## Background
Water-testing, teaching and quality-control laboratories measure how strongly a liquid absorbs light at each wavelength. They need a benchtop double-beam UV-visible spectrophotometer, which compares a sample with a blank at the same moment. Many people share it, often with gloves on, and they look after it themselves.

## Goals
- Measure from 200 to 1,000 nm with a bandwidth of 1.5 nm or finer.
- Read absorbance up to 3 in a lit room.
- Scan the whole range within one minute.
- Work without a computer, by gloved hand. Save to a USB stick (USB-A, in front) and connect to a computer (USB-B, behind).
- The sample space opens with 12 N or less, and its cover stays where it is left.
- Users change a lamp with one screwdriver. No lamp may burn while it can be reached.
- Whatever holds the cuvettes comes out for cleaning without tools. A spill of 20 ml must not reach anything electrical.

## Constraints
- 3,000 instruments a year, at a production cost of 2,000 euros or less each, including their share of tooling.
- At most 500 mm wide, 560 mm deep and 270 mm high when shut. It must open fully under a shelf 600 mm above the bench.
- At most 20 kg, to be carried by hand.
- Standard cuvettes: 12.5 x 12.5 x 45 mm, 10 mm light path, beam centre 15 mm above the base. Each goes in and comes out with 3 N or less.
- Mains of 100 to 240 V through an IEC C14 inlet; safety to IEC 61010-1.
- Room temperature 15 to 35 °C. Parts near the samples meet water and ethanol.

# The design

## What a reading asks of the light path

At absorbance 3 only 1/1000 of the light passes the sample. Stray light of 1/10,000 already lowers that reading by log 1.1 = 0.04. So the optics sit in a closed black box, and the lamps and cuvettes each get a dark room of their own.

The handling loads are small: a lid, a cuvette and a finger on the screen. The harder cases are heat from two lamps, spilled liquid, and carrying up to 20 kg.

## Wet on the left, hot at the back

The sample chamber stands at the left front, where a hand reaches it. The monochromator lies beside it under the screen. The lamps stand at the right rear next to the fan, and the 12 V supply hangs on the rear panel, higher than the chamber's floor. The body is 450 x 501 x 244 mm.

| Choice | Taken | Alternative and why it loses |
|---|---|---|
| Focal length | 130 mm, across the width | 200 mm adds 70 mm: 520 mm wide, over the 500 allowed |
| Two beams | fixed splitter, two photodiodes | a rotating chopper needs one detector, but adds a motor and a timed mirror to the cost |
| Wavelength drive | grating on a 100:1 geared stepper | a 100 mm sine bar needs 100 x (0.62 - 0.12) = 50 mm of slide in a room about 150 mm wide |
| Lamp change | rocking mirror | moving the lamps also moves hot sockets and their leads |
| Optical base | die casting | milled from solid it starts as 250 x 426 x 80 mm, or 23 kg of aluminium |
| Outer shell | 3 mm mouldings | about 0.5 m² of 1.5 mm steel weighs 5.9 kg, against 1.8 kg |

## A narrow band from a short focal length

With 1,200 lines a mm, one groove is 833 nm wide. A 0.15 mm slit then passes at most 833 x 0.15 / 130 = 0.96 nm. That leaves 0.5 nm for the mirrors' blur with fixed, etched slits, so the cost aim rules out adjustable ones.

The wavelength is 2 x 833 x cos 15° x sin θ. The range from 200 to 1,000 nm needs θ from 7.1° to 38.4°; the stops stand at -3° and 45°, so zero order is also in reach. With a usual 1.8° motor, one full step moves the grating 0.018°, or 0.5 nm, so the driver must microstep. A spring loads the shaft in one direction. The gear's cyclic error is mapped at calibration.

A grating also passes shorter wavelengths in higher orders. A frame with five filters and one open window blocks them ahead of the entrance slit. Its stations are 15° apart, driven 10:1.

The six mirrors, the beam splitter and the grating stand on the same sawn profile. Three jack screws set height, tilt and roll, slots set focus and turn, and two screws lock the mount. One shared part serves the cost aim.

## Two lamps, one slit

A deuterium lamp covers the ultraviolet and a halogen lamp the rest. They stand 60 mm from the source mirror, 28° to each side of the slit's axis. The mirror must therefore turn 14° each way. A crank pin 10.4 mm off centre, working on a 40 mm lever, gives 15°. The motor can turn on through the peak and needs no end stop.

A steel shield forms three walls of the lamp house. An aluminium liner on the removable cover forms the roof and right wall. One screw frees that cover. The liner holds an interlock shut, and the current of both lamps runs through it and through a 90 °C cut-out. Lifting the cover puts both lamps out without software.

## A dark place for two cuvettes

The beams run 100 mm apart through quartz windows, which keep vapour off the mirrors. The holder lifts off two dowelled posts once two thumbscrews are out.

The chamber's fixings stand 3 mm above its floor. Over about 100 x 225 mm that holds more than 60 ml, and a drain leads spills through the tray to the bench.

The lid's rib sinks 1 mm into 3 mm of foam. Two magnet pairs, 3.5 N each, draw it home. Friction washers brake the hinge with 650 N mm, against at most 280 N mm from the lid's weight. At the front edge, 283 mm from the hinge, opening takes 6.6 N for the magnets, 2.3 N for friction and 1.0 N for weight: 9.9 N before the foam helps.

## Pieces, materials and processes

At 3,000 a year moulds pay for the visible shapes. Sheet and bar parts need little tooling.

| Pieces | Material | Process | What it asks of the shape |
|---|---|---|---|
| Tray, covers, shells, lid, chamber | PC-ABS V0 | injection moulding | even walls, draft, slides for side openings |
| Stylus; filter frame | acetal; PBT-GF30 | injection moulding | draft or a parting line on the axis |
| Optical base | aluminium A380 | die casting, milling | 1° draft, stock on the seats |
| Chassis, rear panel | galvanised DX51D | punched or laser-cut, bent | holes clear of bends |
| Optics lid, heat shield | steel DC01, painted | laser; the shield also bent | room for the bend tools |
| Hinge bracket and arms | steel S355 | laser; the bracket also bent | tapped holes in 3 mm |
| Cover liner | aluminium 5052 | laser, bending | one bend |
| Optic mounts, cell blocks | aluminium 6063 | sawn profile, milling | one section each |
| Grating table | aluminium 6061 | turning | round form |
| Spindle, posts | stainless 303 | turning | relief at threads |
| Pinions, crank gear | brass C360 | turning, hobbing | open tooth ends |
| Cell springs | stainless 301 | cut and formed | bend radius of 4 thicknesses |
| Seals | foam | die cutting | webs of 3 mm or more |

Lamps, mirrors, grating, slits, filters, motors, screen, power supplies, fan and switches are bought. The stylus is plain plastic, so the screen must sense pressure; that also suits gloves.

## Order of assembly

1. Screw the chassis to the tray. Add lamp supply, rear panel, main board, 12 V supply and switch.
2. Build drives, slits, optics and lamps on the optical base. Align at zero order and lock the mounts.
3. Fit the detector, then the base on its posts. Close the optics lid; add heat shield and fan.
4. Fit chamber, cell holder and sample lid.
5. Join top cover, side shells, front panel and screen into one hood. Plug in its cable, lower it and drive four screws from below.
6. Add the lamp cover and stylus, then calibrate on the deuterium lines at 486.0 and 656.1 nm. These set offset and scale; mapping the gear's cyclic error takes many more lines or an angle encoder.

## Check against the brief

| Target | Verdict |
|---|---|
| 200 to 1,000 nm | met by travel: 1,000 nm at 38.4°, stop at 45°; signal at both ends to be tested |
| Bandwidth 1.5 nm | to be tested: 0.96 nm from the slits, plus the mirrors' blur |
| Absorbance 3 in a lit room | to be tested |
| Scan in one minute | to be tested; the grating motor needs only 8.7 turns |
| No computer, gloves, USB | USB met: USB-A in front, USB-B behind. Gloves and stylus not shown: the screen's specification must still call for pressure sensing |
| Opening force 12 N | met by calculation: 9.9 N |
| Lid stays put | to be tested: 650 against 280 N mm, but friction varies |
| Lamp change | met: one screw; interlock cuts both lamps, which stay hot enough to burn a hand; before release the cover needs a hot-surface warning beside its screw, with the cooling time, still to be measured; the model doesn't have this warning yet |
| Cleaning, 20 ml spill | met in the chamber: two thumbscrews; over 60 ml held. A spill over the outside is to be tested |
| Size | met: 450 x 501 x 244 mm; screw heads at the side and back add up to 2 mm |
| 600 mm shelf | met: 235 + 294 = 529 mm at the highest point of the swing |
| 20 kg | to be weighed; the tray has a hand relief in each side |
| Cuvette force 3 N | met by calculation: the leaf gives 3 x 193,000 x 0.032 / 18.4³ = 3.0 N at 1 mm; friction of about 0.3 on two faces makes 1.8 N, and its slope adds 0.4 N going in: 2.2 N |
| Mains inlet and voltage | met: C14 inlet, 100 to 240 V supply |
| IEC 61010-1 | to be tested |
| 15 to 35 °C | to be tested; at an estimated 15 m³/h, 100 W warms the air 20 K |
| Water and ethanol | not shown: ethanol can stress-crack PC-ABS; chamber and lid need a soak test under load, or a more resistant plastic |
| 2,000 euros | not costed; parts, labour and tooling share must be added up before release; fixed slits, no chopper, one mount profile and the casting serve it |

Weak spots still open:

- The source mirror, with a focal length of 48 mm, images a lamp 60 mm away at 240 mm. The slit is 190 mm away, so some light is lost. The mirror should change to about 60 x 190 / 250 = 46 mm.
- Only its motor holds the filter frame; the holding torque has to be worked out against the frame's weight.
- The gear's error map lives on the main board, so a new board means a new calibration; the service instructions must say so.
- Five posts on a 1.5 mm deck can pass a twist of the tray on to the optics. If the calculated shift at the slits is too large, three posts must do.
- A drained spill ends on the bench under the instrument, which must be moved aside to wipe it up. The buyer has yet to be asked about this; if the answer is no, a drip dish must be added.

design.py (build123d, millimetres) builds the pieces and their assembly, and ends with product, the parts list, where each made piece names the folder of its shop programs. Part 1 of 3:

FILE: design.py
import math
from functools import cache

from build123d import *


# Housing: x from the middle, y from the front edge, z from the bench
HALF_W, DEPTH, WALL, GAP, DRAFT = 225, 501, 3, 0.8, 0.6
LEFT, RIGHT, SPLIT = -171, 165, -35  # edges of the dark middle, and the seam beside the lid
SEAM_Z, CHIN_Z, LEAN, BEVEL, RETURN = 161, 47.5, 4, (6.5, 11), 17  # top, bottom, overhang, edge bevel and depth of the front
TRAY_Z, RIM_Z, LIP_Y = 6, 39, 29
ARCH_Y = (-25, 50, 125, 200, 300, 400, 510)  # each row below is an x, then the heights at these depths
CROWN = [(-180, 152, 194.5, 225, 240, 243, 242, 236), (SPLIT, 152, 193, 222, 237, 243.5, 243, 237), (175, 153, 186, 214, 227.5, 233.5, 233, 228)]
EDGE = (146, 181, 209, 223, 228.5, 229.5, 225)  # where dark meets white
SHOULDER = [(164, *EDGE), (180, 131, 166, 193, 206, 213, 217, 216), (203, 115, 148, 176, 191, 200, 206, 207), (227, 100, 131, 160, 176, 188, 196, 199)]
FLANK = [(150, 10.5), (HALF_W, 53.5, 24), (HALF_W, 520), (150, 520)]
SIDE_LEAN = 0.7
TRAY_TOP = [(-182, LIP_Y, 30), (182, LIP_Y, 40), (HALF_W, 53.5, 24), (HALF_W, DEPTH, 5), (-HALF_W, DEPTH, 5), (-HALF_W, 53.5, 24)]
TRAY_FOOT = [(-138, 67, 30), (172, 67, 80), (212, 74, 26), (212, 484, 6), (-212, 484, 6), (-212, 130, 24)]
RELIEF, RELIEF_Z = [(232, 178), (232, 354), (190, 322, 12), (190, 206, 12)], 25  # hand reliefs
ROCKER_AT, ROCKER_POCKET, ROCKER_CUT = (216.5, 105, 27), (36, 14), (19.2, 6.8)
SCREEN_AT, SCREEN_TILT, WINDOW, DISPLAY = (62, 68.5, 189.5), 22, (144, 86), (165, 100, 10)
BAR_X, BAR_Y, BAR_Z, BAR_T = (99, 134), 13.9, 156, 3
USB_Z, STYLUS_AT, NOTCH_X, STYLUS_D, STYLUS_L = 145, (10.6, 102), 156, 5, 95
RECESS_X, RECESS_Z, RECESS_DEPTH = -154, 144, 11
LID_Y, HATCH_X, HATCH_Y, HATCH_Z = 298, 55, 301, 82
LOUVRES, LOUVRE_AT, LOUVRE_L, LOUVRE_PITCH = 12, (396, 104), 88, 5.7  # the slots narrow inward to leave the mould
HATCH_SCREW = (401, 88)

# Fixings of the housing
PILOT, BOSS, BIG_PILOT, BIG_BOSS, LUG_H = 2.3, 6.5, 3.4, 8.4, 12
CLOSE_HOLE, WIDE_HOLE = 4.5, 5.2  # the close holes, on the side of the lid, locate chassis and hood
FEET = [(-150, 100), (170, 100), (-170, 455), (170, 455)]
PILLARS = [(-150, 95), (150, 85), (-160, 290), (160, 290), (-160, 465), (165, 465), (20, 205), (-70, 85), (-65, 275)]
LUGS = {1: [(188, 85), (204, 468)], -1: [(-204, 160), (-204, 468)]}
TABS = {"right": (140, 265), "left": (335, 460), "hatch": (335, 465)}
TAB_T, TAB_DROP, FRONT_TABS, FRONT_TAB_AT = 2.5, 16, (-15, 62), (12, 152)
LEDGES, LEDGE_Z = [(HATCH_X + 5, 340), (HATCH_X + 5, 450)], 231
STRAP_X, STRAP_Y, STRAP_Z, STRAP_T = (36, 88), (13, 131), (161, 201), 1
PANEL_AT, PANEL_SIZE, PANEL_HOLES = (124, 12, 138), (57, 40), [(-22, -13), (22, 2)]
FRONT_SCREWS = [(x, z) for x in (-140, -66) for z in (92, 134)]
TONGUES, TONGUE_Z, STYLUS_PAD = [(0, 42), (125, 42)], 58, (12, 10, 1.5)

# Chassis and electrics
SHEET, PCB, PIN_HOLE, DECK = 1.5, 1.6, 0.8, 37
CHASSIS_X, CHASSIS_Y, FLANGE = (-180, 180), (55, 494), 12
REAR_Y, REAR_SCREWS = 496, [(-140, 487), (0, 487), (165, 487)]
SUPPLY_AT, SUPPLY, SUPPLY_HOLES = (-100, 150), (129, 97, 30), [(-39, 0), (39, 0)]  # on the rear panel, above the wet side and far from the optics
VENT_AT, VENT, VENTS = (-192, 150), (30, 4), 6
IGNITER_AT, IGNITER = (20, 295), (70, 100, 30)
MAIN_AT, MAIN_SIZE, MAIN_HOLES = (-95, 438, DECK + 8 - SHEET), (150, 110), [(-70, -50), (70, -50), (-70, 38), (70, 38), (0, 38)]
MAIN_USB_X = 18
INLET_AT, INLET_CUT, INLET_SCREWS = (120, 62), (27.4, 31.2), 20
FAN_AT, FAN, FAN_HOLES = (125, 135), (60, 15), 50
STUDS, REAR_STUD, GROMMET_AT, GROMMET_D = [(152, 450), (45, 372), (163, 424)], (60, 66), (152, 105), 12  # the incoming earth has the first stud to itself
CLINCH = {3: (4.2, 6.3, 1.5), 4: (5.4, 7.9, 2)}  # hole, body and height of the self-clinching nuts
BRIDGE, BRIDGES = (22, 5, 4), {  # for cable ties: x, y and the bundle's direction
    "m1": (140, 395, 90), "m2": (140, 285, 90), "m3": (140, 175, 90), "m4": (66, 470, 0), "d1": (-40, 355, 90), "d2": (-8, 376, 0), "s1": (-30, 285, 90), "p1": (-165, 340, 90), "p2": (-165, 240, 90),
    "l1": (30, 455, 0), "l2": (105, 398, 0), "g1": (30, 410, 0), "g2": (75, 305, 90)}
MAINS_TERMINALS, BOARD_TERMINALS, LAMP_TERMINALS, LAMP_IN_Y, LAMP_OUT_Y, LAMP_CONTROL_X, SOCKET_Z, RECESS, TERMINAL_PITCH = -30, 4, 28, 315, 330, 25, DECK + 17, 2, 9.5
SCREEN_SOCKETS, LEAD_HOLE = [(-50, 30), (55, -25)], (180, 292)

# Optics: a crossed Czerny-Turner monochromator and two beams
SPACER, BASE_T = 45, 4
BASE_Z = DECK + SPACER
FLOOR, PAD, BEAM, BOX_TOP, LID_Z = BASE_Z + BASE_T, 104, 130, 152, 154
BOX = [(-43, 68, 8), (165, 68, 20), (207, 116, 20), (207, 231, 8), (-43, 231, 8)]
LAMP_DECK = [(62, 220), (197, 220), (197, REAR_Y - 2, 3), (62, REAR_Y - 2, 3)]  # it roofs the mains inlet
CAST_WALL, CAST_DRAFT, PARTITION_X, SKIRT = 3, 1, 53, 8
AXIS_Y, BEAM_PITCH, FOCAL, OFF_AXIS = 145, 100, 130, 15
MIRROR_R, SOURCE_R, STEERING_R = 270, 96, (144, 133)  # 15 degrees off its axis, a mirror of radius 270 focuses at 130
BEAMS = (AXIS_Y - BEAM_PITCH / 2, AXIS_Y + BEAM_PITCH / 2)


def polar(at, r, angle):
    return at[0] + r * math.cos(math.radians(angle)), at[1] + r * math.sin(math.radians(angle))


def pair(at, reach, angle):
    return [polar(at, reach, angle), polar(at, -reach, angle)]


def tan(angle):
    return math.tan(math.radians(angle))


CAMERA = (PARTITION_X + 2 + FOCAL, AXIS_Y)
GRATING = polar(CAMERA, 100, 180 - 2 * OFF_AXIS)
COLLIMATOR = polar(GRATING, 110, 270 + 2 * OFF_AXIS)
SLIT_X = COLLIMATOR[0]
ZERO_ORDER, THETA, THETA_RANGE = 270 + 3 * OFF_AXIS, 20, (-3, 45)  # 1200 lines a mm: 550 nm at 20 degrees, 1100 nm at 43
SPLITTER_X, FOLD_X, OPTIC, OPTIC_T, SPLITTER_T = 22, -14, 28, 6, 2
FIXED_OPTICS = {"collimator": (COLLIMATOR, 90 + OFF_AXIS), "camera": (CAMERA, 180 - OFF_AXIS), "reference": ((SPLITTER_X, BEAMS[1]), 225), "sample": ((FOLD_X, AXIS_Y), 315),
                "fold": ((FOLD_X, BEAMS[0]), 135), "splitter": (polar(polar((SPLITTER_X, AXIS_Y), OPTIC_T - SPLITTER_T, 45), 3, 135), 45)}
MOUNT_W, MOUNT_T, MOUNT_H, MOUNT_TOE, MOUNT_EYE, MOUNT_HOLES, MOUNT_SLOT = 30, 4, 41, 18, 22, [(8.5, -6), (8.5, 6)], (6.6, 3.6)
MOUNT_Z, MOUNT_LEDGE, JACKS, WASHER = PAD + 1, 2, [(2.5, -12), (14.5, 0), (2.5, 12)], (7, 0.5, 3.2)
SLIT, SLIT_PLATE, SLIT_SCREW, SEAT_CUTTER = (0.15, 3), (26, 14, 0.5), 9, 14  # a slit of 0.15 passes a band of 1 nm
SOURCE, SWING, LAMP_REACH, LAMP_ANGLE = (SLIT_X, 420), 15, 60, 28  # the mirror swings a degree past each lamp, to find its peak
DEUTERIUM, HALOGEN = (polar(SOURCE, LAMP_REACH, 270 + s * LAMP_ANGLE) for s in (-1, 1))
MODULE, PINION_Z, CRANK_Z, SECTOR_Z, BACKLASH, GEAR_T, PINION_T = 0.5, 18, 108, 180, 0.08, 5, 6
CRANK_REACH, CRANK_SEAT, CRANK_PIN_D, MESH = 40, 90, 4, 150
CRANK = polar(SOURCE, CRANK_REACH, 180)
THROW = CRANK_REACH * math.sin(math.radians(SWING))
MIRROR_MOTOR = polar(CRANK, MODULE * (PINION_Z + CRANK_Z) / 2, MESH)
PIVOT, FILTER_Y, STATIONS, STATION_STEP, FILTER_MESH, STOP_R, OVERRUN = (SLIT_X, 96), 245, 6, 15, 72, 18, 2
FILTER_MOTOR = polar(PIVOT, MODULE * (PINION_Z + SECTOR_Z) / 2 + 0.1, FILTER_MESH)
FILTER_D, FILTER_T, BRACKET_T, FILTER_FEET = 7, 1.5, 4, [(SLIT_X - 14, 271), (SLIT_X + 30, 271)]
PLATE, MOTOR_EARS, SHAFT_D, TABLE_D, TABLE_T, SPINDLE_D, HUB_D, HUB_L = 2, 16, 2, 34, 4, 6, 16, 10
GEARHEAD, GEARHEAD_HOLES, NEMA_14 = (32, 32), [polar((0, 0), 14, a) for a in range(45, 360, 90)], (35, 34)
TABLE_Z = PAD - PLATE
ARM_W, TAIL_R, SPRING_SPAN, POST_D, POST_H, SPIGOT = 8, 23, 50, 5, 8, (3, 4)
SOURCE_TAIL, GRATING_TAIL = polar(SOURCE, TAIL_R, 90 - SWING), polar(GRATING, TAIL_R, ZERO_ORDER + THETA + 90)
SPRINGS = [(SOURCE_TAIL, 168), (GRATING_TAIL, -3)]
ANCHORS = [polar(at, SPRING_SPAN, way) for at, way in SPRINGS]
STUB_D, STUB_R = 7, 30
STUB_ANGLE = math.degrees(math.asin((ARM_W + STUB_D) / 2 / STUB_R))
STUBS = [polar(GRATING, STUB_R, ZERO_ORDER + end + s * STUB_ANGLE) for end, s in zip(THETA_RANGE, (-1, 1))]
SENSOR = polar(GRATING, 52, ZERO_ORDER)
EARED = {"deuterium": (DEUTERIUM, 22, -LAMP_ANGLE), "halogen": (HALOGEN, 14, 90), "sensor": (SENSOR, 12, ZERO_ORDER + 90), "motor": (MIRROR_MOTOR, MOTOR_EARS, 90)}
BASE_POSTS = [(-20, 212), (115, 84), (168, 185), (80, 376), (168, 400)]
BOND_AT = (76, 305)
BOX_SCREWS = [(x, 70.7) for x in (-25, 75, 150)] + [(x, 228.3) for x in (-25, 75, 190)]
SHIELD_X, SHIELD_Y, SHIELD_TOP, SHIELD_T, SHIELD_LIP, SHIELD_SCREWS = (74, 196.5), (338, 458), 180, 1, 10, [(100, 329), (175, 329), (140, 467)]
LINER_X, LINER_Y, LINER_Z, LINER_SCREWS = (67.5, 200), (312, REAR_Y - 2), (BASE_Z + 1, SHIELD_TOP + 1), [(y, z) for y in (320, 480) for z in (100, 160)]
INTERLOCK_AT, INTERLOCK, INTERLOCK_EARS, PLUNGER_TRAVEL = (174, 168), (28, 20, 9), 10, 4
CUTOUT_AT, CUTOUT_EARS, PROBE_AT = (95, 125), 12, (95, 154)

# Sample space
CELL_X, CHAMBER_W, CHAMBER_Y, FLANGE_W = -103, 113, (27, 267), 127.4
RIM_AT, RIM_TILT, RIM_L, FOAM, SQUEEZE = (CELL_X, 147, 190), 14.5, 262, 3, 1
RIB_W, RIB_T, RIB_Z, RIB_DRAFT, CHEEK = 118, 0.6, 150, 0.5, 1.1
MAGNETS, MAGNET, MAGNET_Z, MAGNET_SUNK = pair((CELL_X, 19), 60, 0), (6, 3), SEAM_Z + 0.5, 0.8  # 1.6 apart, each pair pulls 3.5 N
HINGE_Y, HINGE_Z, HINGE_T, LID_OPEN, HINGE_W, HINGE_PIN = 285, 234.5, 3, 105, 118.4, 4
HINGE_PIN_L, FRICTION_WASHER, WAVE_WASHER = 4.5, (9, 0.8, 4.3), (9, 0.5, 4.3)  # pressed nearly flat, the wave washers brake the lid with 650 N mm; its weight gives 280 at most
LEAF_ANGLE, LEAF_SCREWS, HEEL_L, HEEL_R, HINGE_SCREWS = 9, (33, 96), 40, 3, [(u, v) for u in (-44, 44) for v in (-25, -72)]
HINGE_OFF = HINGE_Y - CHAMBER_Y[1] - (HINGE_Z - BASE_Z) * tan(1)  # from the chamber's rear wall
WINDOW_D, WINDOW_T, RING_D, RING_T = 22, 1.5, (36, 24), 5
SLEEVE, DRAIN, SPOUT, STANDPIPE = (6, 6, 4.3), (CELL_X, 115), (9, 5, 27), (14, 11, 54)  # outside, bore and length of the drain's two pipes
CHAMBER_POSTS, HOLDER_POSTS = [(CELL_X, 66), (CELL_X - 42, 252), (CELL_X + 42, 252)], [(CELL_X - 26, AXIS_Y), (CELL_X + 26, AXIS_Y)]
CUVETTE, POCKET, BEAM_HEIGHT, CELL_EYE = (12.5, 45), 12.8, 15, 9.5  # standard 10 mm cuvette and its holder
CELL_Z, HOLDER, CELL_BLOCK, CELL_SCREWS, LEAD_IN, CHANNEL = BEAM - BEAM_HEIGHT, (76, 140, 3), (22, 34, 27), 13, 0.8, (7, 3)
HOLDER_POST_H, HOLDER_POST_AF, DOWEL = CELL_Z - HOLDER[2] - BASE_Z - SLEEVE[1], 12, (8, 2.5)
LEAF_T, LEAF_W, LEAF_PRESS = 0.4, 6, 1
DETECTOR_X, DETECTOR, LENS_D, DETECTOR_SCREWS, DETECTOR_FEET = -166, (140, 32, 25), 20, 24, [(-153, 120), (-153, 170)]
PREAMP_SIZE, PREAMP_DROP, PREAMP_HOLES, DIODE_PINS = (140, 50), 9, [(-64, 0), (64, 0)], pair((0, 0), 3.7, 0)

X, Y, Z = Vector(1, 0, 0), Vector(0, 1, 0), Vector(0, 0, 1)
SCREEN = Plane(SCREEN_AT, X, Y.rotate(Axis.X, 90 + SCREEN_TILT))
RIM = Plane(RIM_AT, X, Y.rotate(Axis.X, 90 + RIM_TILT))
DETECTOR_FACE = Plane((DETECTOR_X, AXIS_Y, BEAM), Y, X)
HINGE = Location((CELL_X, HINGE_Y, HINGE_Z), (-1, 0, 0))
RIB_FACES = {s: Plane((CELL_X + s * ((RIB_W + RIB_T) / 2 + (HINGE_Z - RIB_Z) * tan(RIB_DRAFT)), HINGE_Y, HINGE_Z), Y, (1, 0, -s * tan(RIB_DRAFT))) for s in (-1, 1)}


def block(x, y, z):
    return Solid.make_box(x[1] - x[0], y[1] - y[0], z[1] - z[0], Plane((x[0], y[0], z[0])))


def peg(at, way, d, length, draft=0):
    """A round boss or hole that narrows along its way by the draft."""
    plane = Plane(at, z_dir=way)
    return Solid.make_cone(d / 2, d / 2 - length * tan(draft), length, plane) if draft else Solid.make_cylinder(d / 2, length, plane)


def outline(corners, plane=Plane.XY, inset=0):
    """A face through corners (u, v, radius) that run counter-clockwise."""
    points, runs = [Vector(*c[:2]) for c in corners], []
    for k, p in enumerate(points):
        a, b = (points[k - 1] - p).normalized(), (points[(k + 1) % len(points)] - p).normalized()
        half, middle, convex = math.radians(a.get_angle(b)) / 2, (a + b).normalized(), math.copysign(1, b.cross(a).Z)
        p, r = p + middle * (convex * inset / math.sin(half)), corners[k][2] - convex * inset if len(corners[k]) > 2 else 0
        runs.append([p + a * (r / math.tan(half)), p + middle * (r / math.sin(half) - r), p + b * (r / math.tan(half))] if r > 0 else [p])
    edges = []
    for k, run in enumerate(runs):
        edges += [Edge.make_line(runs[k - 1][-1], run[0])] + ([Edge.make_three_point_arc(*run)] if run[1:] else [])
    return Face(Wire(edges)).moved(plane.location)


def oblong(w, h, r=0):
    return [(u * w / 2, v * h / 2, *([r] if r else [])) for u, v in ((-1, -1), (1, -1), (1, 1), (-1, 1))]


def blend(*faces):
    return Solid.make_loft([f.outer_wire() for f in faces], ruled=True)


def prism(corners, plane, length, draft=0, inset=0):
    """An extrusion from the plane that narrows by the draft."""
    face = outline(corners, plane, inset)
    return blend(face, outline(corners, plane.offset(length), inset + abs(length) * tan(draft))) if draft else Solid.extrude(face, plane.z_dir * length)


def level(z, at=(0, 0)):
    return Plane((*at, z))


def cut(*tools):
    add(list(tools), mode=Mode.SUBTRACT)


def keep(tool):
    add(tool, mode=Mode.INTERSECT)


def stand(at, angle=0, z=PAD):
    return Location((*at, z), (0, 0, angle))


def strip(path, t, r, plane, width):
    """Sheet of thickness t bent along a middle line, with inner radius r."""
    points, sides = [Vector(*p) for p in path], {-1: [], 1: []}
    ways = [(b - a).normalized() for a, b in zip(points, points[1:])]
    for p, a, b in zip(points, ways[:1] + ways, ways + ways[-1:]):
        for s, side in sides.items():
            corner, turn = p + Z.cross(a + b) * (s * t / 2 / (1 + a.dot(b))), round(a.cross(b).Z, 6)
            side.append((corner.X, corner.Y, r + t * (turn * s < 0) if turn else 0))
    return prism(sides[-1] + sides[1][::-1], plane.offset(-width / 2), width)


# ---------------------------------------------------------------- housing

def skin(rows, drop=0, to=0):
    """All between the arched surface through the rows and the height `to`."""
    wires = []
    for x, *heights in rows:
        arch = [Vector(x, y, z - drop) for y, z in zip(ARCH_Y, heights)]
        rest = Wire.make_polygon([arch[-1], (x, ARCH_Y[-1], to), (x, ARCH_Y[0], to), arch[0]], close=False)
        wires.append(Wire([Edge.make_spline(arch, parameters=list(ARCH_Y)), *rest.edges()]))
    return Solid.make_loft(wires)


def under_edge(drop):
    return skin([(-260, *EDGE), (260, *EDGE)], drop)


@cache
def tab_z(y):
    return max(p.Z for p, _ in under_edge(TAB_DROP).find_intersection_points(Axis((0, y, 0), Z)))


def face_y(z):
    return (SEAM_Z - z) * tan(LEAN)


@cache
def dome(inset):
    """The body of the dark top."""
    plan = [(LEFT + BEVEL[0], 0), (RIGHT - BEVEL[0], 0), (RIGHT + BEVEL[0], 2 * BEVEL[1]), (RIGHT + BEVEL[0], DEPTH + GAP), (LEFT, DEPTH + GAP), (LEFT, BEVEL[1])]
    with BuildPart() as p:
        add(prism(plan, level(SEAM_Z - 6), 95, DRAFT, inset))
        keep(skin(CROWN, inset * 1.07))
        if not inset:
            fillet([e for e in p.edges() if e.bounding_box().min.Z > SEAM_Z and e.center().Y < 2], 3)
        cut(skin([(RIGHT + dx, *(z - 0.7 * dx for z in EDGE)) for dx in (-20, 12)], inset * 1.2, 300))
    return p.part


@cache
def canopy():
    """The dark top as one shell, before it is parted into lid, top cover and lamp cover top."""
    with BuildPart() as p:
        add(dome(0))
        cut(dome(WALL))
        keep(block((LEFT - 5, RIGHT), (-5, 510), (SEAM_Z + 0.5, 250)))
        cut(under_edge(2.5))
    return p.part


def tab(plane, height):
    """A forked tab that hangs from the top, with its screw's axis along the plane's z."""
    with BuildPart() as p:
        with BuildSketch(plane):
            Polygon((-6, -5), (6, -5), (7, height), (-7, height), align=None)
            Circle(1.6, mode=Mode.SUBTRACT)
            Polygon((-1.8, -5), (1.8, -5), (1.6, 0), (-1.6, 0), align=None, mode=Mode.SUBTRACT)
        extrude(amount=TAB_T + 2, both=True)
        slope = tan(DRAFT)
        keep(prism([(-6, 6 * slope), (height, -height * slope), (height, TAB_T + height * slope), (-6, TAB_T - 6 * slope)], Plane(plane.origin - plane.x_dir * 8, plane.y_dir, plane.x_dir), 16))
    return p.part


def tab_planes(row):
    x, way = (LEFT + 0.8, X) if row == "left" else (RIGHT, -X)
    return [Plane((x, y, tab_z(y)), Z.cross(way), way) for y in TABS[row]]


FRONT_TAB_PLANES = [Plane((x, *FRONT_TAB_AT), -X, Y) for x in FRONT_TABS]
STRAP_SCREWS = [(x, y, z) for x in STRAP_X for y, z in zip(STRAP_Y, STRAP_Z)]


def bezel(grow, below=0):
    return prism(oblong(*WINDOW), SCREEN.offset(-below), 16 + below, -35, below * tan(35) - grow)


def hatch_top(side):
    """The lamp cover's part of the top: its opening (1) or the cover itself (-1)."""
    return prism([(HATCH_X, HATCH_Y), (180, HATCH_Y), (180, 520), (HATCH_X, 520)], level(200), 50, -side * DRAFT, -side * 0.05)


def make_top_cover():
    with BuildPart() as p:
        add([tab(plane, 30) for plane in tab_planes("right") + tab_planes("left") + FRONT_TAB_PLANES])
        add([peg(at, Z, BOSS, 25, -DRAFT) for at in STRAP_SCREWS])
        add([prism(oblong(16, 1.8), level(226, (x, REAR_Y - 1.3)), 15, -DRAFT) for x in (-130, 10)])  # keep the rear panel's top edge
        add([prism(oblong(2.4, 16), level(LEDGE_Z - 2, (HATCH_X - 1.8, y)), 15, -DRAFT) for _, y in LEDGES])
        add(bezel(WALL))
        keep(dome(WALL / 2))
        add(canopy())
        cut(block((LEFT - 5, SPLIT + GAP / 2), (-5, LID_Y), (150, 250)), hatch_top(1))
        cut(prism([(LID_Y - 1, 215), (LID_Y + 4, 215), (LID_Y + 3.4, 236), (LID_Y - 1, 244.3)], Plane.YZ.offset(SPLIT + GAP / 2), -145))  # room for the lid's rear edge
        cut(bezel(0, 1), block(BAR_X, (BAR_Y - 0.35, BAR_Y + BAR_T + 0.05), (160, 185)))
        add([prism(oblong(14, 16), level(LEDGE_Z, (x - 1, y)), -2.5) for x, y in LEDGES])
        cut(*[peg((*at, LEDGE_Z), -Z, 4.2, 2.5) for at in LEDGES], *[peg(at, Z, PILOT, 25, 0.5) & dome(WALL - 0.5) for at in STRAP_SCREWS])
    return p.part


def make_lamp_cover_top():
    with BuildPart() as p:
        add([tab(plane, 30) for plane in tab_planes("hatch")])
        add([peg((*at, LEDGE_Z), Z, 5.2, 15, -DRAFT) for at in LEDGES])
        keep(dome(WALL / 2))
        add([peg((*at, LEDGE_Z), -Z, 3.6, 4, 4) for at in LEDGES])
        add(canopy())
        keep(hatch_top(-1))
    return p.part


LEAF_HOLES = [polar((0, 0), -r, LEAF_ANGLE) for r in LEAF_SCREWS]


def magnet_seats(way):
    return [peg((*at, MAGNET_Z), way, MAGNET[0] + 0.2, MAGNET[1] + MAGNET_SUNK) for at in MAGNETS]


def light_rib(inward):
    """The rib that sinks into the lid's seal"""
    ring, foot = oblong(RIB_W, (RIM_L - 8) * math.cos(math.radians(RIM_TILT)), 8), level(RIB_Z, RIM_AT[:2])
    return prism(ring, foot, 100, -RIB_DRAFT, -RIB_T / 2) - prism(ring, foot, 100, RIB_DRAFT, RIB_T / 2 + inward)


def cheek_t(v):
    return RIB_T + CHEEK + 2 * (HINGE_Z + v - RIB_Z) * tan(RIB_DRAFT)


def lid_moulding():
    with BuildPart() as p:
        add(light_rib(0))
        split(bisect_by=RIM.offset(FOAM - SQUEEZE))
        add(light_rib(CHEEK) & prism([(178, 208), (260, 222.5), (261, 250), (176, 250)], Plane.YZ.offset(LEFT), 140))  # cheeks for the hinge arms
        add([peg((*at, MAGNET_Z), Z, BIG_BOSS, 20, -DRAFT) for at in MAGNETS] + [prism(oblong(3, 3), level(MAGNET_Z + 4, (LEFT + WALL, MAGNETS[1][1])), 20, -DRAFT)])
        cut(*magnet_seats(Z), *[peg((*at, MAGNET_Z), Z, 4.5, 20, 0.5) for at in MAGNETS])
        keep(dome(WALL / 2))
        add(canopy())
        keep(prism([(-5, 150), (LID_Y - 0.3, 150), (LID_Y - 1.4, 250), (-5, 250)], Plane.YZ.offset(SPLIT - GAP / 2), -145))
    return p.part


def make_sample_lid():
    with BuildPart() as p:
        add(lid_moulding())
        cut(*[peg(f.from_local_coords(at), -s * f.z_dir, 3.3, 4) for s, f in RIB_FACES.items() for at in LEAF_HOLES])
    return p.part


@cache
def flank(side, inset):
    """The body of a white side; the left one is narrower"""
    lean = Vector(-tan(SIDE_LEAN), -tan(LEAN), 1)
    with BuildPart() as p:
        add(Solid.extrude(outline(FLANK, level(RIM_Z), inset).moved(Location(lean * -15)), lean * 220))
        keep(skin(SHOULDER, inset * 1.3).moved(Location((0 if side > 0 else -LEFT - RIGHT, 0, 0))))
        if not inset:
            fillet([e for e in p.edges() if e.bounding_box().min.Z > 100 and e.center().X > RIGHT + 10 and e.center().Y < 490], 3)
    return p.part if side > 0 else p.part.mirror(Plane.YZ)


def side_zone(side, y, z):
    """What lies within the limits y and z on that side, with draft toward the outside."""
    plane = Plane((RIGHT + 0.5 if side > 0 else LEFT - GAP, sum(y) / 2, sum(z) / 2), Y * side, X * side)
    return blend(outline(oblong(y[1] - y[0], z[1] - z[0]), plane), outline(oblong(y[1] - y[0] - 1.3, z[1] - z[0]), plane.offset(62)))


def side_x(z):
    return HALF_W - (z - RIM_Z) * tan(SIDE_LEAN)


def chin(side):
    """The step in a shell's lower edge beside the front."""
    return prism([(side * x, z) for x, z in [(160, 30), (192, 30), (175.5, CHIN_Z), (160, CHIN_Z + 0.4)]][::side], Plane.XZ, -40)


def shell(side, row, y, z):
    with BuildPart() as p:
        add(flank(side, 0))
        cut(flank(side, WALL))
        keep(side_zone(side, y, z))
        for plane in tab_planes(row):
            add(peg(plane.origin, -plane.z_dir, BOSS, 30, -1) - (peg(plane.origin + X * side * 2, X * side, 12, 30) - flank(side, WALL / 2)))
            cut(peg(plane.origin, -plane.z_dir, PILOT, 8.5, 0.5), peg(plane.origin, -plane.z_dir, PILOT, 22, 0.5) & flank(side, WALL - 0.5))
    return p.part


def side_shell(side):
    with BuildPart() as p:
        add(shell(side, "right" if side > 0 else "left", (-20, DEPTH), (RIM_Z, 260)))
        cut(chin(side))
        for x, y in LUGS[side]:
            wall = side * (HALF_W - 2)
            add([peg((x, y, RIM_Z), Z, BIG_BOSS, LUG_H, -1), prism(oblong(abs(wall - x), 2), level(RIM_Z + 1, ((wall + x) / 2, y)), LUG_H - 1, -1)])
            cut(peg((x, y, RIM_Z), Z, BIG_PILOT, LUG_H, 0.5))
    return p.part


def make_left_shell():
    return side_shell(-1)


HATCH_SEAT = Plane((side_x(HATCH_SCREW[1]) - WALL, *HATCH_SCREW), Y, Vector(1, 0, tan(SIDE_LEAN)))


def hatch_opening():
    return prism(oblong(400, 400, 3), Plane((160, HATCH_Y - 0.1 + 200, HATCH_Z - 0.1 + 200), Y, X), 70, -DRAFT)


def make_right_shell():
    with BuildPart() as p:
        add(side_shell(1))
        cut(hatch_opening())
        add(prism([(-9, -10), (9, -10), (8.7, 8, 5), (-8.7, 8, 5)], HATCH_SEAT, -2.5))  # seat of the lamp cover's screw
        add(prism([(-8, -9.5), (8, -9.5), (8, -7), (-8, -7)], HATCH_SEAT, 1))
        add(peg(HATCH_SEAT.origin, -HATCH_SEAT.z_dir, 9.5, 7, 2))
        cut(peg(HATCH_SEAT.origin, -HATCH_SEAT.z_dir, 5, 7))
    return p.part


def louvres():
    planes = [Plane((side_x(z) + 0.2, LOUVRE_AT[0], z), Y, X) for z in (LOUVRE_AT[1] + k * LOUVRE_PITCH for k in range(LOUVRES))]
    return [blend(outline(oblong(LOUVRE_L, 4.4), plane), outline(oblong(LOUVRE_L - 2, 1.6), plane.offset(-WALL - 0.4)).moved(Location((0, 0, 1.2)))) for plane in planes]


def make_lamp_cover():
    with BuildPart() as p:
        add(shell(1, "hatch", (HATCH_Y, DEPTH), (HATCH_Z, 260)))
        cut(*louvres())
        for y, z in LINER_SCREWS:
            reach = side_x(z) - LINER_X[1] - WALL
            add(peg((LINER_X[1], y, z), X, BOSS, reach + 1, -DRAFT))
            cut(peg((LINER_X[1], y, z), X, PILOT, reach + 0.5, 0.5))
        cut(prism([(-5.5, -9), (5.5, -9), (5.4, 5.4, 5.3), (-5.4, 5.4, 5.3)], HATCH_SEAT.offset(WALL - 1.2), 2, -8))
        cut(prism([(-2.3, -9), (2.3, -9), (2.3, 2.3, 2.2), (-2.3, 2.3, 2.2)], HATCH_SEAT.offset(-1), 4))
    return p.part


def rocker_pocket(grow=0):
    return prism(oblong(*ROCKER_POCKET), Plane(ROCKER_AT, Y, X).offset(-grow), 15, -2, -grow)


@cache
def hull(inset):
    """The body of the tray, with a hand relief in each side and wells for the shells' screws."""
    with BuildPart() as p:
        add(blend(outline(TRAY_FOOT, level(TRAY_Z + inset), inset * 0.7), outline(TRAY_TOP, level(RIM_Z + inset), inset * 0.7)))
        relief = prism(RELIEF, level(0), RELIEF_Z + inset, 6, -inset)
        cut(relief, relief.mirror(Plane.YZ))
        cut(*[peg((*at, 0), Z, 10 + 1.8 * inset, RIM_Z - WALL + inset, 1) for at in LUGS[1] + LUGS[-1]])
        if inset:
            x, y, z = ROCKER_AT
            cut(prism(oblong(30, ROCKER_POCKET[0] + 2 * inset + 2), level(z + ROCKER_POCKET[1] / 2 + inset, (x + 15 - inset * 0.8, y)), -35, -1))
    return p.part


def make_base_tray():
    with BuildPart() as p:
        add(hull(0))
        cut(hull(WALL), rocker_pocket())
        lip = [(182, RIM_Z - 0.5), (174.5, CHIN_Z - 0.7), (RIGHT, CHIN_Z - 0.7), (RIGHT - 1, CHIN_Z + 4)]
        add(prism(oblong(400, 2.6), level(RIM_Z - 1, (0, LIP_Y + 2)), 15, 1) & prism(lip + [(-x, z) for x, z in lip[::-1]], Plane.XZ, -40))
        add([peg((*at, DECK - SHEET), -Z, BIG_BOSS, DECK - SHEET - TRAY_Z - 1, -DRAFT) for at in PILLARS])
        for at in TONGUES:  # pegs that hold the front panel's foot
            add(peg((*at, TONGUE_Z + 5), -Z, BIG_BOSS, 40, -DRAFT) - (peg((*at, 0), Z, 12, RIM_Z) - hull(WALL / 2)))
            cut(peg((*at, TONGUE_Z + 5), -Z, BIG_PILOT, 30, 0.5))
        cut(*[peg((*at, DECK - SHEET), -Z, BIG_PILOT, 25, 0.5) for at in PILLARS], *[peg((*at, RIM_Z), -Z, d, 4) for side, d in ((-1, CLOSE_HOLE), (1, WIDE_HOLE)) for at in LUGS[side]])
        outside, bore, high = STANDPIPE  # leads spills out under the instrument
        add(peg((*DRAIN, TRAY_Z + high), -Z, outside, high - 1, -0.5))
        cut(peg((*DRAIN, TRAY_Z + high), -Z, bore, high, 0.5))
        cut(prism(oblong(*ROCKER_CUT), Plane(ROCKER_AT, Y, X), -6))
    return p.part


FRONT_PLAN = [(SPLIT + GAP / 2 + 0.2, 0), (RIGHT - BEVEL[0], 0), (RIGHT - 0.2, BEVEL[1]), (RIGHT, RETURN), (SPLIT + GAP / 2, RETURN)]
DOOR_PLAN = [(LEFT + BEVEL[0], 0), (SPLIT - GAP / 2 - 0.2, 0), (SPLIT - GAP / 2, RETURN), (LEFT, RETURN), (LEFT + 0.2, BEVEL[1])]


def fascia(plan, inset):
    """The body of a front piece, which overhangs toward the top; with an inset, the room behind it."""
    middle = sum(x for x, _ in plan) / len(plan)
    corners = [(x + math.copysign(inset / 10, x - middle), y + 2 * inset) if y == RETURN else (x, y) for x, y in plan]
    lean = Vector(0, -tan(LEAN), 1)
    return Solid.extrude(outline(corners, level(SEAM_Z), inset).moved(Location(lean * 5)), lean * -130)


def front_shell(plan):
    x = [c[0] for c in plan]
    with BuildPart() as p:
        add(fascia(plan, 0))
        cut(fascia(plan, WALL))
        add(prism(oblong(max(x) - min(x) - 15, 5), Plane(((max(x) + min(x)) / 2, face_y(CHIN_Z) + 2, CHIN_Z + 0.5), -X, Y), 25, 1))  # sill
        keep(prism([(-1, CHIN_Z + 0.35), (LIP_Y, CHIN_Z), (LIP_Y, SEAM_Z - 0.3), (-1, SEAM_Z)], Plane.YZ.offset(LEFT - 5), 350))
    return p.part


def stud(x, z, y):
    """A screw boss behind a front piece that ends at y."""
    return peg((x, y, z), -Y, BOSS, y - face_y(z) - 1.5, -1), peg((x, y, z), -Y, PILOT, y - face_y(z) - 2.2, 0.5)


NOTCHES = [(face_y(USB_Z) + 7.3, USB_Z), STYLUS_AT]


def notch(y, z, reach=12):
    return prism(oblong(9.6, 16), Plane((NOTCH_X, y, z), Y, X), reach, -1)


def front_moulding():
    with BuildPart() as p:
        add([prism(oblong(14, 21.5), Plane((NOTCH_X + 4, y + 7.4, z), -X, Y), -14, -1) for y, z in NOTCHES])
        keep(fascia(FRONT_PLAN, 0))
        add(front_shell(FRONT_PLAN))
        add(prism(oblong(1.8, 11), Plane((NOTCH_X - 26, STYLUS_AT[0] + 5, STYLUS_AT[1]), -X, Y), -10.5, -1))  # the stylus's second guide
        add(prism(oblong(9, 8.6), Plane((NOTCH_X - 6.5, STYLUS_AT[0] + 4.3, STYLUS_AT[1]), -X, Y), -9, -1))  # a long mouth aims it there
        add([prism(oblong(18, WALL), Plane((x, face_y(TONGUE_Z) + 2, TONGUE_Z), -X, Y), y - face_y(TONGUE_Z) + 8, DRAFT) for x, y in TONGUES])  # drop over the tray's pegs
        cut(*[notch(*at) for at in NOTCHES], peg((NOTCH_X, *STYLUS_AT), -X, STYLUS_D + 0.3, 30))
        cut(prism(oblong(3.6, 15.4), Plane((NOTCH_X - 1.7, face_y(USB_Z) + 3.4, USB_Z), -X, Y), 14, -1))  # USB-A socket
        studs = [stud(x, FRONT_TAB_AT[1], FRONT_TAB_AT[0]) for x in FRONT_TABS] + [stud(PANEL_AT[0] - u, PANEL_AT[2] + v, PANEL_AT[1]) for u, v in PANEL_HOLES]
        add([boss for boss, _ in studs])
        cut(*[hole for _, hole in studs])
    return p.part


def make_front_panel():
    with BuildPart() as p:
        add(front_moulding())
        cut(*[peg((*at, TONGUE_Z - WALL), Z, BIG_BOSS + 0.8, 2 * WALL) for at in TONGUES])
    return p.part


def make_stylus_pad():
    """Holds the stylus by friction"""
    with BuildPart() as p:
        add(prism(oblong(*STYLUS_PAD[:2], 1), Plane.XY, STYLUS_PAD[2]))
    return p.part


def finger_recess(grow):
    mouth = [(RECESS_X - 1, 170), (RECESS_X + 3, RECESS_Z - 1, 5), (SPLIT + 20, RECESS_Z - 1), (SPLIT + 20, 170)]
    return prism(mouth, Plane.XZ.offset(1), -RECESS_DEPTH - 1 - grow, 20, -grow * 1.06)


def chamber_front(z):
    return CHAMBER_Y[0] - (z - BASE_Z) * tan(1)


def make_compartment_front():
    with BuildPart() as p:
        add(finger_recess(WALL))
        keep(fascia(DOOR_PLAN, 0))
        split(bisect_by=Plane((0, -1, SEAM_Z), X, (0, 0.01, 1)), keep=Keep.BOTTOM)
        add(front_shell(DOOR_PLAN))
        cut(finger_recess(0))
        studs = [stud(x, z, chamber_front(z + BOSS / 2)) for x, z in FRONT_SCREWS]
        add([boss for boss, _ in studs])
        cut(*[hole for _, hole in studs])
    return p.part


def make_light_bar():
    with BuildPart() as p:
        with BuildSketch():
            Polygon((BAR_X[0] + 0.2, BAR_Z), (BAR_X[1] - 0.2, BAR_Z), (BAR_X[1] - 0.2, 173), (BAR_X[0] + 0.2, 173.5), align=None)
        extrude(amount=BAR_T)
    return p.part


def make_stylus():
    r = STYLUS_D / 2
    with BuildPart() as p:
        add(outline([(0, -STYLUS_L), (0.6, -STYLUS_L), (r, 12 - STYLUS_L), (r, 0), (4, 0), (4, 1.5), (2.8, 2), (2.8, 3.5), (4, 4), (4, 5.5, 1), (0, 5.5)], Plane.XZ))
        revolve(axis=Axis.Z)
    return p.part


def make_screen_strap():
    a, b = (SCREEN.from_local_coords((0, v, -DISPLAY[2] - STRAP_T / 2)) for v in (0, 1))
    knees = [(a.Y + (z - STRAP_T / 2 - a.Z) / tan(SCREEN_TILT), z - STRAP_T / 2) for z in STRAP_Z]
    with BuildPart() as p:
        add(strip([(STRAP_Y[0] - 6, knees[0][1]), *knees, (STRAP_Y[1] + 6, knees[1][1])], STRAP_T, STRAP_T, Plane.YZ, 12))
        cut(*[peg((0, y, z), -Z, 3.4, STRAP_T) for y, z in zip(STRAP_Y, STRAP_Z)])
    return p.part


# ---------------------------------------------------------------- chassis

def ears(at, size):
    return [(at[0] + s * (size[0] / 2 - 12), at[1] - s * (size[1] / 2 + 5)) for s in (1, -1)]


SPACERS = BASE_POSTS + CHAMBER_POSTS + HOLDER_POSTS
DECK_M3 = ears(IGNITER_AT, IGNITER) + DETECTOR_FEET + REAR_SCREWS
STANDOFFS = [(MAIN_AT[0] + u, MAIN_AT[1] + v) for u, v in MAIN_HOLES]
DECK_HOLES = {WIDE_HOLE: PILLARS[:-2], CLOSE_HOLE: PILLARS[-2:], STANDPIPE[0] + 3: [DRAIN], CLINCH[3][0]: STANDOFFS + DECK_M3, CLINCH[4][0]: SPACERS, 4: STUDS, GROMMET_D: [GROMMET_AT], 50: [GRATING]}


def make_chassis():
    (x0, x1), z, (length, width, rise) = CHASSIS_X, DECK - SHEET / 2, BRIDGE
    hump = [(-length / 2, 0), (length / 2, 0), (length / 2 - rise, rise), (rise - length / 2, rise)]
    with BuildPart() as p:
        path = [(x0 + SHEET / 2, DECK + FLANGE), (x0 + SHEET / 2, z), (x1 - SHEET / 2, z), (x1 - SHEET / 2, DECK + FLANGE)]
        add(strip(path, SHEET, SHEET, Plane.XZ.offset(-sum(CHASSIS_Y) / 2), CHASSIS_Y[1] - CHASSIS_Y[0]))
        for z, mode in ((DECK, Mode.ADD), (DECK - SHEET, Mode.SUBTRACT)):
            add([stand((x, y), angle, z) * prism(hump, Plane.XZ.offset(-width / 2), width) for x, y, angle in BRIDGES.values()], mode=mode)
        cut(*[peg((*at, DECK), -Z, d, SHEET) for d, places in DECK_HOLES.items() for at in places])
    return p.part


FAN_SCREWS = [(FAN_AT[0] + u, FAN_AT[1] + v) for u, v in oblong(FAN_HOLES, FAN_HOLES)]


def make_rear_panel():
    """The whole back"""
    foot, low = CHASSIS_X[1] - 5, DECK + 2 * SHEET + 2
    with BuildPart() as p:
        with BuildSketch(Plane.XZ.offset(-REAR_Y)):
            Polygon((-221, low), (221, low), (219, 195), (180, 210.5), (156, 224.5), (60, 231.5), (-35, 233), (-166, 232), (-166, 220), (-186, 210.5), (-219, 197), align=None)
            with Locations(INLET_AT):
                Rectangle(*INLET_CUT, mode=Mode.SUBTRACT)  # fused IEC C14 inlet
            with Locations((MAIN_AT[0] + MAIN_USB_X, MAIN_AT[2] + PCB + 6.5)):
                Rectangle(14, 13, mode=Mode.SUBTRACT)  # USB-B socket
            with Locations(*pair(INLET_AT, INLET_SCREWS, 0)):
                Circle(CLINCH[3][0] / 2, mode=Mode.SUBTRACT)
            with Locations(REAR_STUD):
                Circle(2, mode=Mode.SUBTRACT)
            with Locations(SUPPLY_AT), Locations(*SUPPLY_HOLES):
                Circle(1.7, mode=Mode.SUBTRACT)
            with Locations(VENT_AT), GridLocations(0, 2 * VENT[1], 1, VENTS):
                SlotOverall(*VENT, mode=Mode.SUBTRACT)  # air for the power supply
            with Locations(*FAN_SCREWS):
                Circle(2.3, mode=Mode.SUBTRACT)
            for v in range(-24, 25, 6):
                with Locations((FAN_AT[0], FAN_AT[1] + v)):
                    SlotOverall(round(2 * math.sqrt(28.5**2 - v**2)), 4, mode=Mode.SUBTRACT)
        extrude(amount=-SHEET)
        add(strip([(REAR_Y - 15, DECK + SHEET / 2), (REAR_Y + SHEET / 2, DECK + SHEET / 2), (REAR_Y + SHEET / 2, low)], SHEET, SHEET, Plane.YZ, 2 * foot))
        cut(*[peg((*at, DECK), Z, 3.8, SHEET) for at in REAR_SCREWS])
    return p.part


def board(size, holes, pins=()):
    with BuildPart() as p:
        with BuildSketch():
            Rectangle(*size)
        extrude(amount=PCB)
        cut(*[rod(3.2, 0, PCB, at) for at in holes], *[rod(PIN_HOLE, 0, PCB, at) for at in pins])
    return p.part


def make_main_board():
    return board(MAIN_SIZE, MAIN_HOLES)


def make_preamp_board():
    return board(PREAMP_SIZE, [(u, v + PREAMP_DROP) for u, v in PREAMP_HOLES], [(y - AXIS_Y + u, PREAMP_DROP) for y in BEAMS for u, _ in DIODE_PINS])


def make_panel_board():
    return board(PANEL_SIZE, PANEL_HOLES)


# ---------------------------------------------------------------- optical bench

def mount_holes(at, angle, holes=MOUNT_HOLES):
    return [polar(polar(at, u, angle), v, angle + 90) for u, v in holes]


def wall_face(x, y, way, z):
    """The drafted face of a cast wall at the height of the beam; (x, y) lies on it at height z."""
    return Plane(Vector(x, y, BEAM) + way * ((z - BEAM) * tan(CAST_DRAFT)), Z.cross(way), way + Z * tan(CAST_DRAFT))


SLIT_FACES = [Plane((SLIT_X, BOX[-1][1] - 1.5, BEAM), -X, Y), Plane((PARTITION_X + 1.2, AXIS_Y, BEAM), Y, X)]  # milled, each down to a ledge that keeps its slit upright
PORT_FACES = [wall_face(BOX[0][0], y, -X, BASE_Z) for y in BEAMS]
SIDE_HOLES = [(f.origin, -f.z_dir, 6) for f in SLIT_FACES] + [(f.origin, -f.z_dir, 15) for f in PORT_FACES] + [(f.origin + f.x_dir * u, -f.z_dir, 3) for f in SLIT_FACES for u in (-SLIT_SCREW, SLIT_SCREW)]
MOUNT_BOSSES = [at for place in FIXED_OPTICS.values() for at in mount_holes(*place)]
FLOOR_M3 = [at for e in EARED.values() for at in pair(*e)] + FILTER_FEET + SHIELD_SCREWS
GRATING_SCREWS = [(GRATING[0] + u, GRATING[1] + v) for u, v in GEARHEAD_HOLES]
BUSH_SEAT, BUSH_D, MOTOR_PILOT, GEARHEAD_PILOT = TABLE_Z - TABLE_T - 1, 8, 8, 22
SEATS = [(ANCHORS + STUBS, STUB_D, PAD), ([SOURCE], 13, BUSH_SEAT), ([CRANK, BOND_AT], 9, CRANK_SEAT)]
CORED = [(at, 5) for at in BASE_POSTS] + [(DEUTERIUM, 12), (HALOGEN, 9), (SENSOR, 9), (LEAD_HOLE, GROMMET_D)]


def pedestal(stock):
    """A V-shaped rib under the screws of an optic mount."""
    (toe, _), (u, v), w = *JACKS[1:], 4.2
    return prism([(toe + w, 0, 3), (u, v + w, 2), (u - w, v, 2), (toe - w, 0, 2), (u - w, -v, 2), (u, -v - w, 2)], level(stock), FLOOR - PAD - stock - 1, -CAST_DRAFT)


def base_casting(stock):
    """The optical base as cast, with that much stock on its seats."""
    high, edge = BOX_TOP - BASE_Z, (BOX_TOP - BASE_Z) * tan(CAST_DRAFT) + CAST_WALL
    with BuildPart() as p:
        add([prism(BOX, level(BASE_Z), high, CAST_DRAFT), prism(LAMP_DECK, level(BASE_Z), BASE_T, 3)])
        cut(prism(BOX, level(BOX_TOP), FLOOR - BOX_TOP, CAST_DRAFT, edge))
        add(prism(oblong(CAST_WALL, BOX[-1][1] - BOX[0][1] - 8), level(BOX_TOP, (PARTITION_X, (BOX[0][1] + BOX[-1][1]) / 2)), 1 - high, -CAST_DRAFT))
        for x in (LAMP_DECK[0][0] + 3, LAMP_DECK[1][0] - 3):
            add(prism(oblong(3.5, 345), level(BASE_Z, (x, 317.5)), -SKIRT, 3))
        add([stand(*place) * pedestal(stock) for place in FIXED_OPTICS.values()])
        add([peg((*at, z + stock), -Z, d - 2 * stock * tan(CAST_DRAFT), z + stock - BASE_Z, -CAST_DRAFT) for places, d, z in SEATS for at in places])
        add([peg((*at, LID_Z), -Z, STUB_D, LID_Z - BASE_Z, -CAST_DRAFT) for at in BOX_SCREWS])
        cut(*[peg((*at, BASE_Z), Z, d, BASE_T, -2) for at, d in CORED], peg((*SOURCE, BASE_Z), Z, BUSH_D - 1.6, 20, -CAST_DRAFT))
    return p.part


def make_optical_base():
    with BuildPart() as p:
        add(base_casting(0))
        cut(*[peg((*at, z), -Z, 3, 10) for places, z in ((MOUNT_BOSSES, PAD), (BOX_SCREWS, LID_Z)) for at in places], *[peg((*at, PAD), -Z, SPIGOT[0], 7) for at in ANCHORS])
        through = [(at, 3) for at in FLOOR_M3] + [(at, 3.4) for at in GRATING_SCREWS] + [(SOURCE, BUSH_D), (CRANK, 4), (BOND_AT, 4), (MIRROR_MOTOR, MOTOR_PILOT), (GRATING, GEARHEAD_PILOT)]
        cut(*[peg((*at, BASE_Z), Z, d, BUSH_SEAT - BASE_Z) for at, d in through])
        cut(*[peg(at, way, d, 5) for at, way, d in SIDE_HOLES])
        with BuildSketch(*[Plane(f.from_local_coords((0, -SLIT_PLATE[1] / 2, SEAT_CUTTER / 2)), f.x_dir, Z) for f in SLIT_FACES]):
            SlotCenterToCenter(SLIT_PLATE[0] + 2, SEAT_CUTTER)
        extrude(amount=BOX_TOP - FLOOR, mode=Mode.SUBTRACT)
    return p.part


BOX_COVER = [(-42, 63, 4), (162, 63, 4), (206, 115, 4), (206, 236, 4), (-42, 236, 4)]


def box_cover(t, hole):
    with BuildPart() as p:
        add(prism(BOX_COVER, Plane.XY, t))
        cut(*[peg((*at, 0), Z, hole, t) for at in BOX_SCREWS])
    return p.part


def make_optics_lid():
    return box_cover(SHEET, 3.4)


def make_optics_gasket():
    return box_cover(FOAM, STUB_D + 1)


LEDGE_TOP = BEAM - OPTIC / 2 - MOUNT_Z
MOUNT_SECTION = [(-OPTIC_T - MOUNT_T, 0), (MOUNT_TOE, 0), (MOUNT_TOE, MOUNT_T), (MOUNT_LEDGE - OPTIC_T, MOUNT_T), (MOUNT_LEDGE - OPTIC_T, LEDGE_TOP), (-OPTIC_T, LEDGE_TOP),
                 (-OPTIC_T, MOUNT_H), (-OPTIC_T - MOUNT_T, MOUNT_H)]


def make_optic_mount():
    """The optic stands on a ledge. Three jack screws set height, tilt and roll, the slots focus and turn, and two screws lock it."""
    with BuildPart() as p:
        with BuildSketch(Plane.XZ):
            Polygon(*MOUNT_SECTION, align=None)
        extrude(amount=MOUNT_W / 2, both=True)
        cut(peg((-OPTIC_T, 0, BEAM - MOUNT_Z), -X, MOUNT_EYE, MOUNT_T), *[rod(3, 0, MOUNT_T, at) for at in JACKS])
        with BuildSketch(), Locations(*MOUNT_HOLES):
            SlotOverall(*MOUNT_SLOT)
        extrude(amount=MOUNT_T, mode=Mode.SUBTRACT)
    return p.part


def pane(w, t, sag_radius=0):
    with BuildPart() as p:
        Box(w, w, t, align=(Align.CENTER, Align.CENTER, Align.MIN))
        if sag_radius:
            cut(Solid.make_sphere(sag_radius, Plane((0, 0, t + sag_radius - (w / 2 - 1) ** 2 / 2 / sag_radius), Z, X)))
    return p.part


def disc(d, t, bore=0):
    with BuildPart() as p:
        with BuildSketch():
            Circle(d / 2)
            if bore:
                Circle(bore / 2, mode=Mode.SUBTRACT)
        extrude(amount=t)
    return p.part


def make_window():
    return disc(WINDOW_D, WINDOW_T)


def make_light_seal():
    return disc(RING_D[0], RING_T, RING_D[1])


def teeth(count, first=0, number=None):
    """Involute teeth of 20 degrees; the first one's middle lies at the angle `first`."""
    pitch = MODULE * count / 2
    base, root, tip = pitch * math.cos(math.radians(20)), pitch - 1.25 * MODULE, pitch + MODULE

    def half(r):
        a = math.acos(min(base / r, 1))
        return math.degrees((math.pi * MODULE - BACKLASH) / 4 / pitch + tan(20) - math.radians(20) - math.tan(a) + a)

    flanks = [[polar((0, 0), r, first + 360 * k / count + s * half(r)) for r in (root, pitch, tip)[::-s]] for k in range(number or count) for s in (-1, 1)]
    lands = [Edge.make_line(a[-1], b[0]) for a, b in zip(flanks, flanks[1:] + ([] if number else flanks[:1]))]
    return [Edge.make_three_point_arc(*f) for f in flanks] + lands, flanks[0][0], flanks[-1][-1]


def gear(count, t, holes):
    with BuildPart() as p:
        with BuildSketch():
            add(Face(Wire(teeth(count)[0])))
        extrude(amount=t)
        cut(*[peg((*at, 0), Z, d, t) for at, d in holes])
    return p.part


KNURL, AXLE_D, CRANK_PIN_AT = 0.06, 6, 90 - SWING
CRANK_TURN = MESH + 180 / CRANK_Z  # a tooth gap faces the pinion
CRANK_HOLE = polar((0, 0), THROW, CRANK_PIN_AT - CRANK_TURN)


def make_pinion():
    return gear(PINION_Z, PINION_T, [((0, 0), SHAFT_D)])

def make_crank_gear():
    return gear(CRANK_Z, GEAR_T, [((0, 0), AXLE_D + 0.03), (CRANK_HOLE, CRANK_PIN_D - 0.02)])


FILTER_PLANE = Plane((PIVOT[0], FILTER_Y - GEAR_T, PIVOT[1]), X, -Y)
FILTER_PLACES = [polar((0, 0), BEAM - PIVOT[1], 90 + k * STATION_STEP) for k in range(STATIONS)]
FILTER_TRAVEL = (STATIONS - 1) * STATION_STEP


def make_filter_frame():
    rim, first, last = teeth(SECTOR_Z, FILTER_MESH - 3, 42)
    root, end = math.hypot(*last), 90 + FILTER_TRAVEL + 9
    with BuildPart() as p:
        with BuildSketch():
            with BuildLine():
                add(rim)
                RadiusArc(last, polar((0, 0), root, end), -root)
                Polyline(polar((0, 0), root, end), (0, 0), first)
            make_face()
            Circle(7.5)
            with BuildLine(mode=Mode.PRIVATE) as track:
                CenterArc((0, 0), STOP_R, 90.6 - OVERRUN, FILTER_TRAVEL + 2 * OVERRUN - 1.2)
            SlotArc(track.wire(), 3.4, mode=Mode.SUBTRACT)
        extrude(amount=-WALL)
        add(peg((0, 0, -WALL), -Z, 11, GEAR_T - WALL))
        cut(peg((0, 0, 0), -Z, AXLE_D + 0.2, GEAR_T), *[peg((*at, 0), -Z, 5.5, WALL) for at in FILTER_PLACES])
        cut(*[peg((*at, 0), -Z, FILTER_D + 0.2, FILTER_T) for at in FILTER_PLACES[1:]])
    return p.part


FILTER_MOTOR_SCREWS = pair(FILTER_MOTOR, MOTOR_EARS, FILTER_MESH + 90)
FILTER_DRILLED = [(PIVOT, 4), ((PIVOT[0], PIVOT[1] + STOP_R), 2.98)] + [(at, 3) for at in FILTER_MOTOR_SCREWS]


def make_filter_bracket():
    t = BRACKET_T
    with BuildPart() as p:
        add(strip([(FILTER_Y + 32, FLOOR + t / 2), (FILTER_Y + t / 2, FLOOR + t / 2), (FILTER_Y + t / 2, 160)], t, 3.5, Plane.YZ.offset(SLIT_X + 8), 60))
        cut(*[peg((x, FILTER_Y, z), Y, d, t) for (x, z), d in FILTER_DRILLED + [(FILTER_MOTOR, MOTOR_PILOT + 0.1), ((SLIT_X, BEAM), 8)]])
        cut(*[peg((*at, FLOOR), Z, 3.8, t) for at in FILTER_FEET])
    return p.part


def lever(arm, tail):
    """A plate that is clamped under an optic mount, with an arm and a tail for the spring's post."""
    with BuildPart() as p:
        with BuildSketch():
            Circle(TABLE_D / 2)
            add(outline(arm))
            with Locations(polar((0, 0), TAIL_R / 2, tail)):
                SlotCenterToCenter(TAIL_R, 9, rotation=tail)
            with Locations(*MOUNT_HOLES):
                Circle(1.7, mode=Mode.SUBTRACT)
        extrude(amount=PLATE)
        cut(peg((*polar((0, 0), TAIL_R, tail), 0), Z, SPIGOT[0], PLATE))
    return p.part


def make_mirror_lever():
    near, far, reach = -CRANK_PIN_D / 2, -CRANK_PIN_D / 2 - ARM_W, CRANK_REACH + THROW + 5
    return lever([(far, 0), (far, -reach, 2), (near, -reach, 2), (near, 0)], 180)


def make_grating_flag():
    return lever([(0, -ARM_W / 2), (48, -ARM_W / 2, 1), (48, ARM_W / 2, 1), (0, ARM_W / 2)], 90)


def turned(profile, holes=()):
    with BuildPart() as p:
        with BuildSketch(Plane.XZ):
            Polygon(*profile, align=None)
        revolve(axis=Axis.Z)
        if holes:
            cut(*holes)
    return p.part


def table_holes():
    return [peg((*at, 0), -Z, 3, TABLE_T) for at in MOUNT_HOLES]
